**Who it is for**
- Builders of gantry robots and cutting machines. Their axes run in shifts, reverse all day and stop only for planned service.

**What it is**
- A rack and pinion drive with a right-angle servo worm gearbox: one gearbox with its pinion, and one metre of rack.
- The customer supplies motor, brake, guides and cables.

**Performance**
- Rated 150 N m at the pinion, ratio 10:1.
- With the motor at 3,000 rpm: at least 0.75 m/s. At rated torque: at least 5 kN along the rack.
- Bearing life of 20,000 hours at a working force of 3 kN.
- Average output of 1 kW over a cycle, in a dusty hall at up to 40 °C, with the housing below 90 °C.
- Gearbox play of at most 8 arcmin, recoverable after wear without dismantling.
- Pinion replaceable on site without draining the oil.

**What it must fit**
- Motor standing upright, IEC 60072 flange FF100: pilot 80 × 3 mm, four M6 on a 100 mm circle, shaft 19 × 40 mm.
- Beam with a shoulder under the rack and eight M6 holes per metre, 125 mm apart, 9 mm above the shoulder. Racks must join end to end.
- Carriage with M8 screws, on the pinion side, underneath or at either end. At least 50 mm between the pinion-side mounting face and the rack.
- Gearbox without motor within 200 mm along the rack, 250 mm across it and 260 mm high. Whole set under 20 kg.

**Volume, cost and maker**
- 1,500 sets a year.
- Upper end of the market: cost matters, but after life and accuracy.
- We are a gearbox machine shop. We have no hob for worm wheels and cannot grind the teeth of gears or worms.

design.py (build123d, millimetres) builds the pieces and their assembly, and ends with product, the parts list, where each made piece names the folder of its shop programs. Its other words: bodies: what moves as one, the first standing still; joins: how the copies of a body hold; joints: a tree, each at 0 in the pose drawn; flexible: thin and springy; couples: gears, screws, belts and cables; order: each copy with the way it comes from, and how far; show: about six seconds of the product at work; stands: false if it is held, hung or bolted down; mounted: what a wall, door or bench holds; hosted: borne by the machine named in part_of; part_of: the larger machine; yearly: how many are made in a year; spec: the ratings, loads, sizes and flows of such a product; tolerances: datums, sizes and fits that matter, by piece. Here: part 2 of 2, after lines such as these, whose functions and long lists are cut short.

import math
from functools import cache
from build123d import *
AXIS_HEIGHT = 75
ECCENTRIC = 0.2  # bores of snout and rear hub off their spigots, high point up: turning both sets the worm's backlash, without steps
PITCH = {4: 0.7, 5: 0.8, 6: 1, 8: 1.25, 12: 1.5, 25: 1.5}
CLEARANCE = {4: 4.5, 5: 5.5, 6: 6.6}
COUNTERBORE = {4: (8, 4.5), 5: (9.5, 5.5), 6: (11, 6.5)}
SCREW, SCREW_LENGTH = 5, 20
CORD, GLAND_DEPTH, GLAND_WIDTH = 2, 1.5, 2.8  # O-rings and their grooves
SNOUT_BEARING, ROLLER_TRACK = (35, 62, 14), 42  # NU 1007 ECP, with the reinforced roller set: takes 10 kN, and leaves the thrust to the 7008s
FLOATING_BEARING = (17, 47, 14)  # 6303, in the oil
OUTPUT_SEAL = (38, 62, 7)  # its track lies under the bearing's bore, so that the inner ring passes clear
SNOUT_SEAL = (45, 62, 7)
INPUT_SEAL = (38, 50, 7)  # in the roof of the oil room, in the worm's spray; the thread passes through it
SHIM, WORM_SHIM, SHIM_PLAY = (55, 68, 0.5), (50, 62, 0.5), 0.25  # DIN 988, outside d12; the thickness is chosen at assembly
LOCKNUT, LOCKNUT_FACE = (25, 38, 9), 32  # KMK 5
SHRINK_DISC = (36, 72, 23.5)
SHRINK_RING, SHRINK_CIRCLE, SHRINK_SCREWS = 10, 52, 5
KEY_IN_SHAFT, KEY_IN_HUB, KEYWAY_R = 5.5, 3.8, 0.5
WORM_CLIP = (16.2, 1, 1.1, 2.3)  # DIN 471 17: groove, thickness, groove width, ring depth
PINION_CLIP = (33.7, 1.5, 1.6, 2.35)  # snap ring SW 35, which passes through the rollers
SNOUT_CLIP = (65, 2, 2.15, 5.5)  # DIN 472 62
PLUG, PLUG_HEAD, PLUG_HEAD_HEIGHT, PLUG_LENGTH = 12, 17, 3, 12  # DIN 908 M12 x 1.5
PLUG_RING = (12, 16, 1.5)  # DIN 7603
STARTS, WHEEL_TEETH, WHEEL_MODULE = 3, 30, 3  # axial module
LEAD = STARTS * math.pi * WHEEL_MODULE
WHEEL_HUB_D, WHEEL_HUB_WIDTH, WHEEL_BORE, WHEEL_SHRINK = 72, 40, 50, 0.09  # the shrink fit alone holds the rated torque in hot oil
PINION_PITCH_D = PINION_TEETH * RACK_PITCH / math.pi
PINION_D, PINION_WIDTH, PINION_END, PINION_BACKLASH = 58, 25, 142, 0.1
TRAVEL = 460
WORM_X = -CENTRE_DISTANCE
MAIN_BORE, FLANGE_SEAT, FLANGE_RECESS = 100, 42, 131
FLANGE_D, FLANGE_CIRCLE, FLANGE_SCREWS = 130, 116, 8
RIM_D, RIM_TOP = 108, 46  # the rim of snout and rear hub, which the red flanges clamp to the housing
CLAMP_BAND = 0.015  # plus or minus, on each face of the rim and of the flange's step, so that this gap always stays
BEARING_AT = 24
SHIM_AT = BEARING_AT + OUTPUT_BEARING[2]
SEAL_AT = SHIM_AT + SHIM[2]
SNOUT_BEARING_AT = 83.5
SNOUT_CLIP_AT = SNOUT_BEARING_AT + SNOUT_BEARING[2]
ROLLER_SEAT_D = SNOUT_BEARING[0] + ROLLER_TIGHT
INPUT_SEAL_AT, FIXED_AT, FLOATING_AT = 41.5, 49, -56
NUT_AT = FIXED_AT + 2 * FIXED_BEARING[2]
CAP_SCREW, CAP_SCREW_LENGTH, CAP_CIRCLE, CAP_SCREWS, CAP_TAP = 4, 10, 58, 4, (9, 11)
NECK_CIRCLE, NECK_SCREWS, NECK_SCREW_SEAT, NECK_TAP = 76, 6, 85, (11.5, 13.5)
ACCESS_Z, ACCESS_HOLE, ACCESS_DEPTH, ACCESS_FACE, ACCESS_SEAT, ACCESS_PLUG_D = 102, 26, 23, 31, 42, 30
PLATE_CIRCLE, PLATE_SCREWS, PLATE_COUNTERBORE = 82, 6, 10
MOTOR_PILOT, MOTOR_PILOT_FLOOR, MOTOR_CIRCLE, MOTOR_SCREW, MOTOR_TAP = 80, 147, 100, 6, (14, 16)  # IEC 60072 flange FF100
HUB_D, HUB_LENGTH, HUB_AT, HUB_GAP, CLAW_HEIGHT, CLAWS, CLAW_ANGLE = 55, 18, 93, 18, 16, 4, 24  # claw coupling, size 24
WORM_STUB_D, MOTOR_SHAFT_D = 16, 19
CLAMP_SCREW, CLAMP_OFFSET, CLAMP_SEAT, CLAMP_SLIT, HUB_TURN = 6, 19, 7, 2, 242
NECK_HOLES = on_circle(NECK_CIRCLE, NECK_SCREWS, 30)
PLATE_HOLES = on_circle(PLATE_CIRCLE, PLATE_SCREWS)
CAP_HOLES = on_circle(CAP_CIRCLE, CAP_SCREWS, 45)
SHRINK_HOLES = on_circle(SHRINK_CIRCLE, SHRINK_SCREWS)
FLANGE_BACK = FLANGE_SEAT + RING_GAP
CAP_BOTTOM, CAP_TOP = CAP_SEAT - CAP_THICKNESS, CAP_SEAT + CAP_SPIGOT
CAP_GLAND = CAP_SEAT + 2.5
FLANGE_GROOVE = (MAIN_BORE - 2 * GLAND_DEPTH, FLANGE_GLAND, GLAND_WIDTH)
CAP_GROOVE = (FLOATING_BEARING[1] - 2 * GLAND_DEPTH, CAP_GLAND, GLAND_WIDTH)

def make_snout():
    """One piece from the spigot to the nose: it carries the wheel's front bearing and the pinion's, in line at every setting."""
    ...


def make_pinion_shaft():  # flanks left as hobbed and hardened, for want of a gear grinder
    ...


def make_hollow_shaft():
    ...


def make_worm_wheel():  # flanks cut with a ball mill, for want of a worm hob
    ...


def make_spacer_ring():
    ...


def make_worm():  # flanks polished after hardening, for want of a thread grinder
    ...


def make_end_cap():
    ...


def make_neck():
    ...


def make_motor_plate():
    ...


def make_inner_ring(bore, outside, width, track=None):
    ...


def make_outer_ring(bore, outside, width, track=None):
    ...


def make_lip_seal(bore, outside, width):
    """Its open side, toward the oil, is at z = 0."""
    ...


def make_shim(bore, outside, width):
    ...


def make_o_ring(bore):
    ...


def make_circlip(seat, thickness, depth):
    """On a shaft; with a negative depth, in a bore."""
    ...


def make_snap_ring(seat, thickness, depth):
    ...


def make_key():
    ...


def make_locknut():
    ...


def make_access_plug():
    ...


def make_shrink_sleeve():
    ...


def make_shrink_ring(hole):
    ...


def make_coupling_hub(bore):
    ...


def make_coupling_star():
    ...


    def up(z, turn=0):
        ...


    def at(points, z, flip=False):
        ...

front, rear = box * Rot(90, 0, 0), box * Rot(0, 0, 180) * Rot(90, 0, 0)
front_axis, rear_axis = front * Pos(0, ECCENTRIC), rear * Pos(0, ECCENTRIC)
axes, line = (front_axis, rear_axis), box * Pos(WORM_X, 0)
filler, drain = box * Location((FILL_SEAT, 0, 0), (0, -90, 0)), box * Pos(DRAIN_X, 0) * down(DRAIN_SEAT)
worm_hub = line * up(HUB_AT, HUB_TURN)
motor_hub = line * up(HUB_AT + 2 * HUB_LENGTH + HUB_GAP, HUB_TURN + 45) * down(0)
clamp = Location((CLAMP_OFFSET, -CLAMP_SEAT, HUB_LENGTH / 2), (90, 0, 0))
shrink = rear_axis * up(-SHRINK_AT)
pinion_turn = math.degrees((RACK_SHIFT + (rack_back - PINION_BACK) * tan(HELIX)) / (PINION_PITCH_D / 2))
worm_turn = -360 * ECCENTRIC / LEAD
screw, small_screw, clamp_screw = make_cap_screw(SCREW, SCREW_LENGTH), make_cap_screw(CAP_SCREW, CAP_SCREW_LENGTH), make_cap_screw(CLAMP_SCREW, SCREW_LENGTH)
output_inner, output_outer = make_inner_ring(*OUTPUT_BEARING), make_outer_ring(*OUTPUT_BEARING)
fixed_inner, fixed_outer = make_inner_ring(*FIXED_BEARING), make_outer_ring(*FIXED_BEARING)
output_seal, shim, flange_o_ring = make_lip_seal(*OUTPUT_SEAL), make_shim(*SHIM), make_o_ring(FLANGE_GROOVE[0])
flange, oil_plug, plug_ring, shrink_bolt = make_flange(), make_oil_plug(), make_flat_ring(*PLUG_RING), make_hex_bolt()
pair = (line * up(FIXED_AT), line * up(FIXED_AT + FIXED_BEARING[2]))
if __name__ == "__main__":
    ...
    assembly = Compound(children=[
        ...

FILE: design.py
        *[axis * up(SEAL_AT) * output_seal for axis in axes],  # Output seal
        *[axis * up(SHIM_AT) * shim for axis in axes],  # Shim
        *[axis * up(BEARING_AT) * output_outer for axis in axes],  # Output bearing outer
        *[axis * up(BEARING_AT) * output_inner for axis in axes],  # Output bearing inner
        front_axis * make_hollow_shaft(),  # Hollow shaft-1
        front_axis * make_worm_wheel(),  # Worm wheel-1
        front_axis * Pos(WHEEL_BORE / 2 - KEY_IN_SHAFT, 0) * make_key(),  # Key-1
        front_axis * up(-BEARING_AT) * make_spacer_ring(),  # Spacer ring-1
        front * make_snout(),  # Snout-1
        front_axis * up(SNOUT_BEARING_AT) * make_outer_ring(*SNOUT_BEARING, ROLLER_TRACK),  # Snout bearing outer-1
        front_axis * up(SNOUT_BEARING_AT) * make_inner_ring(*SNOUT_BEARING, ROLLER_TRACK),  # Snout bearing inner-1
        front_axis * up(SNOUT_CLIP_AT) * make_circlip(SNOUT_CLIP[0], SNOUT_CLIP[1], -SNOUT_CLIP[3]),  # Snout circlip-1
        front_axis * up(SNOUT_CLIP_AT + SNOUT_CLIP[1]) * make_lip_seal(*SNOUT_SEAL),  # Snout seal-1
        front_axis * up(0, pinion_turn) * make_pinion_shaft(),  # Pinion shaft-1
        front_axis * up(SNOUT_BEARING_AT - PINION_CLIP[1]) * make_snap_ring(PINION_CLIP[0], PINION_CLIP[1], PINION_CLIP[3]),  # Pinion snap ring-1
        shrink * make_shrink_sleeve(),  # Shrink sleeve-1
        shrink * make_shrink_ring(CLAMP_SCREW),  # Shrink nut ring-1
        shrink * up(SHRINK_DISC[2]) * Rot(180, 0, 0) * make_shrink_ring(CLEARANCE[CLAMP_SCREW]),  # Shrink thrust ring-1
        *[shrink * place * shrink_bolt for place in at(SHRINK_HOLES, SHRINK_DISC[2])],  # Shrink bolt
        line * up(0, worm_turn) * make_worm(),  # Worm-1
        *[place * fixed_outer for place in pair],  # Fixed bearing outer
        *[place * fixed_inner for place in pair],  # Fixed bearing inner
        line * up(NUT_AT) * make_locknut(),  # Locknut-1
        line * up(NUT_AT) * make_shim(*WORM_SHIM),  # Worm shim-1
        line * up(FLOATING_AT) * make_outer_ring(*FLOATING_BEARING),  # Floating bearing outer-1
        line * up(FLOATING_AT) * make_inner_ring(*FLOATING_BEARING),  # Floating bearing inner-1
        line * up(FLOATING_AT - WORM_CLIP[1]) * make_circlip(WORM_CLIP[0], WORM_CLIP[1], WORM_CLIP[3]),  # Worm circlip-1
        line * make_end_cap(),  # End cap-1
        line * up(CAP_GLAND + GLAND_WIDTH / 2) * make_o_ring(CAP_GROOVE[0]),  # Cap O-ring-1
        *[line * place * small_screw for place in at(CAP_HOLES, CAP_BOTTOM + COUNTERBORE[CAP_SCREW][1], True)],  # Cap screw
        line * make_neck(),  # Neck-1
        line * up(INPUT_SEAL_AT) * make_lip_seal(*INPUT_SEAL),  # Input seal-1
        *[line * place * screw for place in at(NECK_HOLES, NECK_SCREW_SEAT)],  # Neck screw
        worm_hub * make_coupling_hub(WORM_STUB_D),  # Worm hub-1
        worm_hub * up(HUB_LENGTH) * make_coupling_star(),  # Coupling star-1
        motor_hub * make_coupling_hub(MOTOR_SHAFT_D),  # Motor hub-1
        *[hub * clamp * clamp_screw for hub in (worm_hub, motor_hub)],  # Clamp screw
        line * make_motor_plate(),  # Motor plate-1
        *[line * place * screw for place in at(PLATE_HOLES, MOTOR_PILOT_FLOOR)],  # Plate screw
        line * Location((-ACCESS_SEAT, 0, ACCESS_Z), (0, -90, 0)) * make_access_plug(),  # Access plug-1
        *[port * plug_ring for port in (filler, drain)],  # Plug ring
        *[port * up(PLUG_RING[2]) * oil_plug for port in (filler, drain)],  # Oil plug
    ])


def copies(name, last=1, first=1):
    return [f"{name}-{k}" for k in range(first, last + 1)]


def made(name, material, finish, folder=None):
    return {name: {"folder": folder or name.lower().replace(" ", "_"), "material": material, "finish": finish}}


def bearing(name, kind, grams):
    return {f"{name} {ring}": {"bought": kind, "material": "bearing steel 100Cr6", "finish": "steel", "grams": share * grams} for ring, share in (("outer", 0.7), ("inner", 0.3))}


def lip_seal(size, grams):
    return {"bought": "radial shaft seal DIN 3760 A {}x{}x{} FKM".format(*size), "material": "rubber FKM", "finish": "black rubber", "grams": grams}


def o_ring(bore):
    return {"bought": f"ORING {bore:g}x{CORD}", "material": "rubber FKM"}


def thread(male, d, start, end):
    return {"male": male, "d": d, "pitch": PITCH[d], "from": list(start), "to": list(end)}


COUPLING = "backlash-free claw coupling, size 24 compact, clamp hubs 16 and 19, star 64 Shore D"
SHRINK = "shrink disc clamp 36x72, 570 N m on a 30 shaft"
CLAMP_THREAD = thread(False, CLAMP_SCREW, (CLAMP_OFFSET, CLAMP_SLIT / 2, HUB_LENGTH / 2), (CLAMP_OFFSET, 16, HUB_LENGTH / 2))
M5 = {"bought": f"ISO4762 M{SCREW}x{SCREW_LENGTH}", "finish": "zinc steel"}
OUTPUT_AXIS, WORM_AXIS = [0, 0, AXIS_HEIGHT + ECCENTRIC], [WORM_X, 0, AXIS_HEIGHT]
MESH = [0, PINION_WIDTH / 2 - PINION_END, AXIS_HEIGHT + ECCENTRIC - PINION_PITCH_D / 2]
RATIO, MM_PER_DEGREE = WHEEL_TEETH / STARTS, math.pi * PINION_PITCH_D / 360
RATED_TORQUE = 150  # N m at the pinion
RIM_R, LAND_R = (MAIN_BORE + RIM_D) / 4, (FLANGE_CIRCLE + FLANGE_D) / 4
RIM_BANDS = {"features": [{"at": [RIM_R, 0, z], "place": CLAMP_BAND} for z in (FLANGE_SEAT, RIM_TOP)]}
STEP_BANDS = {"general": "ISO 2768-fK", "features": [{"at": [r, 0, z], "place": CLAMP_BAND} for r, z in ((RIM_R, RIM_TOP), (LAND_R, FLANGE_BACK))]}
TO_FRONT, TO_REAR, UP, DOWN = [0, -1, 0], [0, 1, 0], [0, 0, 1], [0, 0, -1]
CLAMP_WAY = [math.sin(math.radians(HUB_TURN)), -math.cos(math.radians(HUB_TURN)), 0]
MOTOR_CLAMP_WAY = [-math.sin(math.radians(HUB_TURN + 45)), math.cos(math.radians(HUB_TURN + 45)), 0]


def put(names, way=None, travel=None, **more):
    return {"put": [names] if isinstance(names, str) else names, **({"from": way, "travel": travel} if way else {}), **more}


def rings(name, k=1):
    return [f"{name} outer-{k}", f"{name} inner-{k}"]


product = {
    "name": "Rack and pinion drive with servo worm gearbox",
    "yearly": 1500,
    "part_of": "gantry robot's linear axis",
    "stands": False,
    "mounted": ["Rack-1"],
    "pieces": {
        **made("Rack", "steel C45", "#bcbcbc steel"),
        **made("Housing", "aluminium A356", "cast aluminium"),
        **made("Front flange", "aluminium 6061-T6", "#c81e2d anodised aluminium", "flange"),
        **made("Rear flange", "aluminium 6061-T6", "#c81e2d anodised aluminium", "flange"),
        **made("Rear hub", "aluminium 6061-T6", "#b4b4b2 anodised aluminium"),
        **made("Snout", "steel C45", "#8e8e8c steel"),
        **made("Pinion shaft", "case-hardening steel 16MnCr5", "#c8c8c8 steel"),
        **made("Hollow shaft", "alloy steel 42CrMo4", "steel"),
        **made("Worm wheel", "phosphor bronze", "bronze"),
        **made("Spacer ring", "steel C45", "steel"),
        **made("Worm", "case-hardening steel 16MnCr5", "steel"),
        **made("End cap", "aluminium 6061-T6", "aluminium"),
        **made("Neck", "aluminium 6061-T6", "#e2e5e5 anodised aluminium"),
        **made("Motor plate", "aluminium 6061-T6", "#e2e5e5 anodised aluminium"),
        **bearing("Output bearing", "angular contact ball bearing 7008 B, 40x68x15", 190),
        **bearing("Snout bearing", "cylindrical roller bearing NU 1007 ECP, 35x62x14, reinforced roller set, C 35.8 kN or more, greased", 160),
        **bearing("Fixed bearing", "angular contact ball bearing 7305 B-2RS, 25x62x17, for pairing, greased for life", 230),
        **bearing("Floating bearing", "deep groove ball bearing 6303, 17x47x14", 115),
        "Output seal": lip_seal(OUTPUT_SEAL, 24),
        "Snout seal": lip_seal(SNOUT_SEAL, 18),
        "Input seal": lip_seal(INPUT_SEAL, 12),
        "Flange O-ring": o_ring(FLANGE_GROOVE[0]),
        "Cap O-ring": o_ring(CAP_GROOVE[0]),
        "Shim": {"bought": "shim ring DIN 988 55x68x0.5", "material": "spring steel", "finish": "steel", "grams": 5},
        "Worm shim": {"bought": "shim ring DIN 988 50x62x0.5", "material": "spring steel", "finish": "steel", "grams": 4},
        "Key": {"bought": "parallel key DIN 6885 A 14x9x36", "material": "steel C45", "finish": "steel", "grams": 33},
        "Locknut": {"bought": "bearing nut KMK 5, M25x1.5, with locking insert", "material": "steel C45", "finish": "steel", "grams": 40,
                    "threads": [thread(False, LOCKNUT[0], (0, 0, 0), (0, 0, LOCKNUT[2]))]},
        "Worm circlip": {"bought": "circlip DIN 471 17x1", "material": "spring steel", "finish": "blackened steel", "grams": 1, "flexible": True},
        "Pinion snap ring": {"bought": "circlip without lugs, SW 35x1.5", "material": "spring steel", "finish": "blackened steel", "grams": 3, "flexible": True},
        "Snout circlip": {"bought": "circlip DIN 472 62x2", "material": "spring steel", "finish": "blackened steel", "grams": 11, "flexible": True},
        "Shrink sleeve": {"bought": SHRINK, "material": "alloy steel 42CrMo4", "finish": "steel", "grams": 50},
        "Shrink nut ring": {"bought": SHRINK, "material": "alloy steel 42CrMo4", "finish": "steel", "grams": 200,
                            "threads": [thread(False, CLAMP_SCREW, (x, y, 0), (x, y, SHRINK_RING)) for x, y in SHRINK_HOLES]},
        "Shrink thrust ring": {"bought": SHRINK, "material": "alloy steel 42CrMo4", "finish": "steel", "grams": 200},
        "Shrink bolt": {"bought": f"ISO4017 M{CLAMP_SCREW}x{SCREW_LENGTH}", "finish": "blackened steel"},
        "Worm hub": {"bought": COUPLING, "material": "aluminium 7075-T6", "finish": "aluminium", "grams": 120, "threads": [CLAMP_THREAD]},
        "Motor hub": {"bought": COUPLING, "material": "aluminium 7075-T6", "finish": "aluminium", "grams": 115, "threads": [CLAMP_THREAD]},
        "Coupling star": {"bought": COUPLING, "material": "TPU", "finish": "green plastic", "grams": 20},
        "Clamp screw": {"bought": f"ISO4762 M{CLAMP_SCREW}x{SCREW_LENGTH}", "finish": "blackened steel"},
        "Flange screw": M5,
        "Neck screw": M5,
        "Plate screw": M5,
        "Cap screw": {"bought": f"ISO4762 M{CAP_SCREW}x{CAP_SCREW_LENGTH}", "finish": "zinc steel"},
        "Oil plug": {"bought": "screw plug DIN 908 M12x1.5", "material": "mild steel S235", "finish": "zinc steel", "grams": 14,
                     "threads": [thread(True, PLUG, (0, 0, 0), (0, 0, -PLUG_LENGTH))]},
        "Plug ring": {"bought": "sealing ring DIN 7603 A 12x16x1.5", "material": "copper", "finish": "copper", "grams": 1},
        "Access plug": {"bought": "ribbed blanking plug for a 26 hole", "material": "LDPE", "finish": "#4a403c plastic", "grams": 2, "flexible": True},
    },
    "bodies": {
        "rack": ["Rack-1"],
        "gearbox": ["Housing-1", "Front flange-1", "Rear flange-1", "Snout-1", "Rear hub-1", "End cap-1", "Neck-1", "Motor plate-1", "Access plug-1",
                    "Worm shim-1", "Cap O-ring-1", "Snout seal-1", "Input seal-1", "Snout circlip-1",
                    "Snout bearing outer-1", "Floating bearing outer-1", *copies("Output bearing outer", 2), *copies("Fixed bearing outer", 2),
                    *copies("Flange O-ring", 2), *copies("Output seal", 2), *copies("Shim", 2), *copies("Oil plug", 2), *copies("Plug ring", 2),
                    *copies("Flange screw", 2 * FLANGE_SCREWS), *copies("Neck screw", NECK_SCREWS),
                    *copies("Plate screw", PLATE_SCREWS), *copies("Cap screw", CAP_SCREWS)],
        "input": ["Worm-1", "Locknut-1", "Worm circlip-1", "Floating bearing inner-1", *copies("Fixed bearing inner", 2),
                  "Worm hub-1", "Coupling star-1", "Motor hub-1", *copies("Clamp screw", 2)],
        "output": ["Hollow shaft-1", "Worm wheel-1", "Key-1", "Spacer ring-1", "Pinion shaft-1", "Pinion snap ring-1", "Snout bearing inner-1",
                   *copies("Output bearing inner", 2), "Shrink sleeve-1", "Shrink nut ring-1", "Shrink thrust ring-1", *copies("Shrink bolt", SHRINK_SCREWS)],
    },
    "joins": [
        ["Worm wheel-1", "Hollow shaft-1", "press"],  # shrunk on warm, over its key
        *[[ring, "Hollow shaft-1", "press"] for ring in copies("Output bearing inner", 2)],
        *[[ring, "Worm-1", "press"] for ring in ("Floating bearing inner-1", *copies("Fixed bearing inner", 2))],
        ["Snout bearing inner-1", "Pinion shaft-1", "press"],  # comes out through the rollers, so the pinion is changed with the oil in
        ["Output seal-1", "Snout-1", "press"], ["Output seal-2", "Rear hub-1", "press"],
        ["Snout seal-1", "Snout-1", "press"], ["Input seal-1", "Housing-1", "press"],
        ["Access plug-1", "Neck-1", "press"],
        ["Worm hub-1", "Worm-1", "clamp"], ["Shrink sleeve-1", "Hollow shaft-1", "clamp"],
        ["Hollow shaft-1", "Pinion shaft-1", "clamp"],  # no slit collar: the shrink disc squeezes the hollow shaft's wall onto the shank
    ],
    # The set is sold without motor, so it has no drives and no cables.
    "joints": [
        # The housing is bolted to the machine's carriage, whose guides and end buffers are not part of the set
        {"name": "travel", "type": "slide", "on": "rack", "moves": "gearbox", "at": MESH, "axis": [1, 0, 0], "range": [-TRAVEL, TRAVEL], "hosted": True},
        {"name": "pinion", "type": "hinge", "on": "gearbox", "moves": "output", "at": OUTPUT_AXIS, "axis": TO_REAR},
        {"name": "worm", "type": "hinge", "on": "gearbox", "moves": "input", "at": WORM_AXIS, "axis": DOWN},
    ],
    "couples": [
        {"follows": "pinion", "drive": "worm", "ratio": 1 / RATIO, "between": ["Worm wheel-1", "Worm-1"]},
        {"follows": "travel", "drive": "pinion", "ratio": MM_PER_DEGREE, "between": ["Rack-1", "Pinion shaft-1"]},
    ],
    "order": [
        put("Housing-1"), put("Input seal-1", UP, 45),
        {"group": "wheel shaft", "steps": [
            put("Hollow shaft-1"), put("Key-1", [1, 0, 0], 20), put("Worm wheel-1", TO_REAR, 110), put("Spacer ring-1", TO_REAR, 70),
            put(rings("Output bearing", 1), TO_FRONT, 40), put(rings("Output bearing", 2), TO_REAR, 70)]},
        put("@wheel shaft", TO_REAR, 120),
        {"group": "rear cover", "steps": [
            put("Rear hub-1"), put("Output seal-2", TO_FRONT, 35), put("Shim-2", TO_FRONT, 25), put("Flange O-ring-2", TO_FRONT, 30)]},
        put("@rear cover", TO_REAR, 70), put("Rear flange-1", TO_REAR, 50), put(copies("Flange screw", 2 * FLANGE_SCREWS, FLANGE_SCREWS + 1), TO_REAR, 35),
        {"group": "snout unit", "steps": [
            put("Snout-1"), put("Snout bearing outer-1", TO_FRONT, 35), put("Snout circlip-1", TO_FRONT, 20), put("Snout seal-1", TO_FRONT, 20),
            put("Output seal-1", TO_REAR, 35), put("Shim-1", TO_REAR, 25), put("Flange O-ring-1", TO_REAR, 30)]},
        put("@snout unit", TO_FRONT, 50), put("Front flange-1", TO_FRONT, 80), put(copies("Flange screw", FLANGE_SCREWS), TO_FRONT, 35),
        {"group": "worm shaft", "steps": [
            put("Worm-1"), put(rings("Fixed bearing", 1), UP, 80), put(rings("Fixed bearing", 2), UP, 80), put("Locknut-1", UP, 60)]},
        put("@worm shaft", UP, 150, lead=LEAD, at=WORM_AXIS),  # screwed into the wheel's throat
        put(rings("Floating bearing"), DOWN, 40), put("Worm circlip-1", DOWN, 30),  # pressed on with the worm's other end on an anvil
        {"group": "cap", "steps": [put("End cap-1"), put("Cap O-ring-1", UP, 15)]},
        put("@cap", DOWN, 30), put(copies("Cap screw", CAP_SCREWS), DOWN, 25),
        put("Worm shim-1", UP, 50), put("Neck-1", UP, 60), put(copies("Neck screw", NECK_SCREWS), UP, 80),
        # The backlash is set here: ease both red flanges, turn snout and rear hub until their marks stand alike, and tighten.
        {"group": "pinion unit", "steps": [put("Pinion shaft-1"), put("Snout bearing inner-1", TO_REAR, 180), put("Pinion snap ring-1", TO_REAR, 170)]},
        put("@pinion unit", TO_FRONT, 200),
        {"group": "shrink disc", "steps": [put("Shrink sleeve-1"), put("Shrink nut ring-1", TO_FRONT, 20), put("Shrink thrust ring-1", TO_REAR, 20)]},
        put("@shrink disc", TO_REAR, 40), put(copies("Shrink bolt", SHRINK_SCREWS), TO_REAR, 30),
        put("Worm hub-1", UP, 60), put("Clamp screw-1", CLAMP_WAY, 60), put("Coupling star-1", UP, 40),
        {"group": "motor half", "steps": [put("Motor hub-1"), put("Clamp screw-2", MOTOR_CLAMP_WAY, 40)]},
        put("@motor half", UP, 40),  # as delivered; the customer clamps this hub on the motor's shaft and plugs it in with the motor
        put("Motor plate-1", UP, 30), put(copies("Plate screw", PLATE_SCREWS), UP, 40),
        put("Access plug-1", [-1, 0, 0], 25),
        put("Plug ring-2", DOWN, 15), put("Oil plug-2", DOWN, 25),
        put("Plug ring-1", [-1, 0, 0], 25), put("Oil plug-1", [-1, 0, 0], 35),  # after 0.15 litres of polyglycol, up to this hole
        put("Rack-1", DOWN, 30),
    ],
    "show": [
        {"move": {"worm": 400 / MM_PER_DEGREE * RATIO}, "seconds": 2},
        {"move": {"worm": -400 / MM_PER_DEGREE * RATIO}, "seconds": 3},
        {"move": {"worm": 0}, "seconds": 2},
    ],
    "tolerances": {
        "Snout": RIM_BANDS, "Rear hub": RIM_BANDS, "Front flange": STEP_BANDS, "Rear flange": STEP_BANDS,
        "Pinion shaft": {"features": [{"at": [ROLLER_SEAT_D / 2, 0, (SNOUT_BEARING_AT + SNOUT_CLIP_AT) / 2], "size": "h5"}]},
    },
    "spec": {
        "grams": 17100,
        "mates": [["Motor plate-1", f"PCD {MOTOR_CIRCLE}"]],
        "loads": [{"joint": "pinion", "newton_metres": RATED_TORQUE}],
    },
}
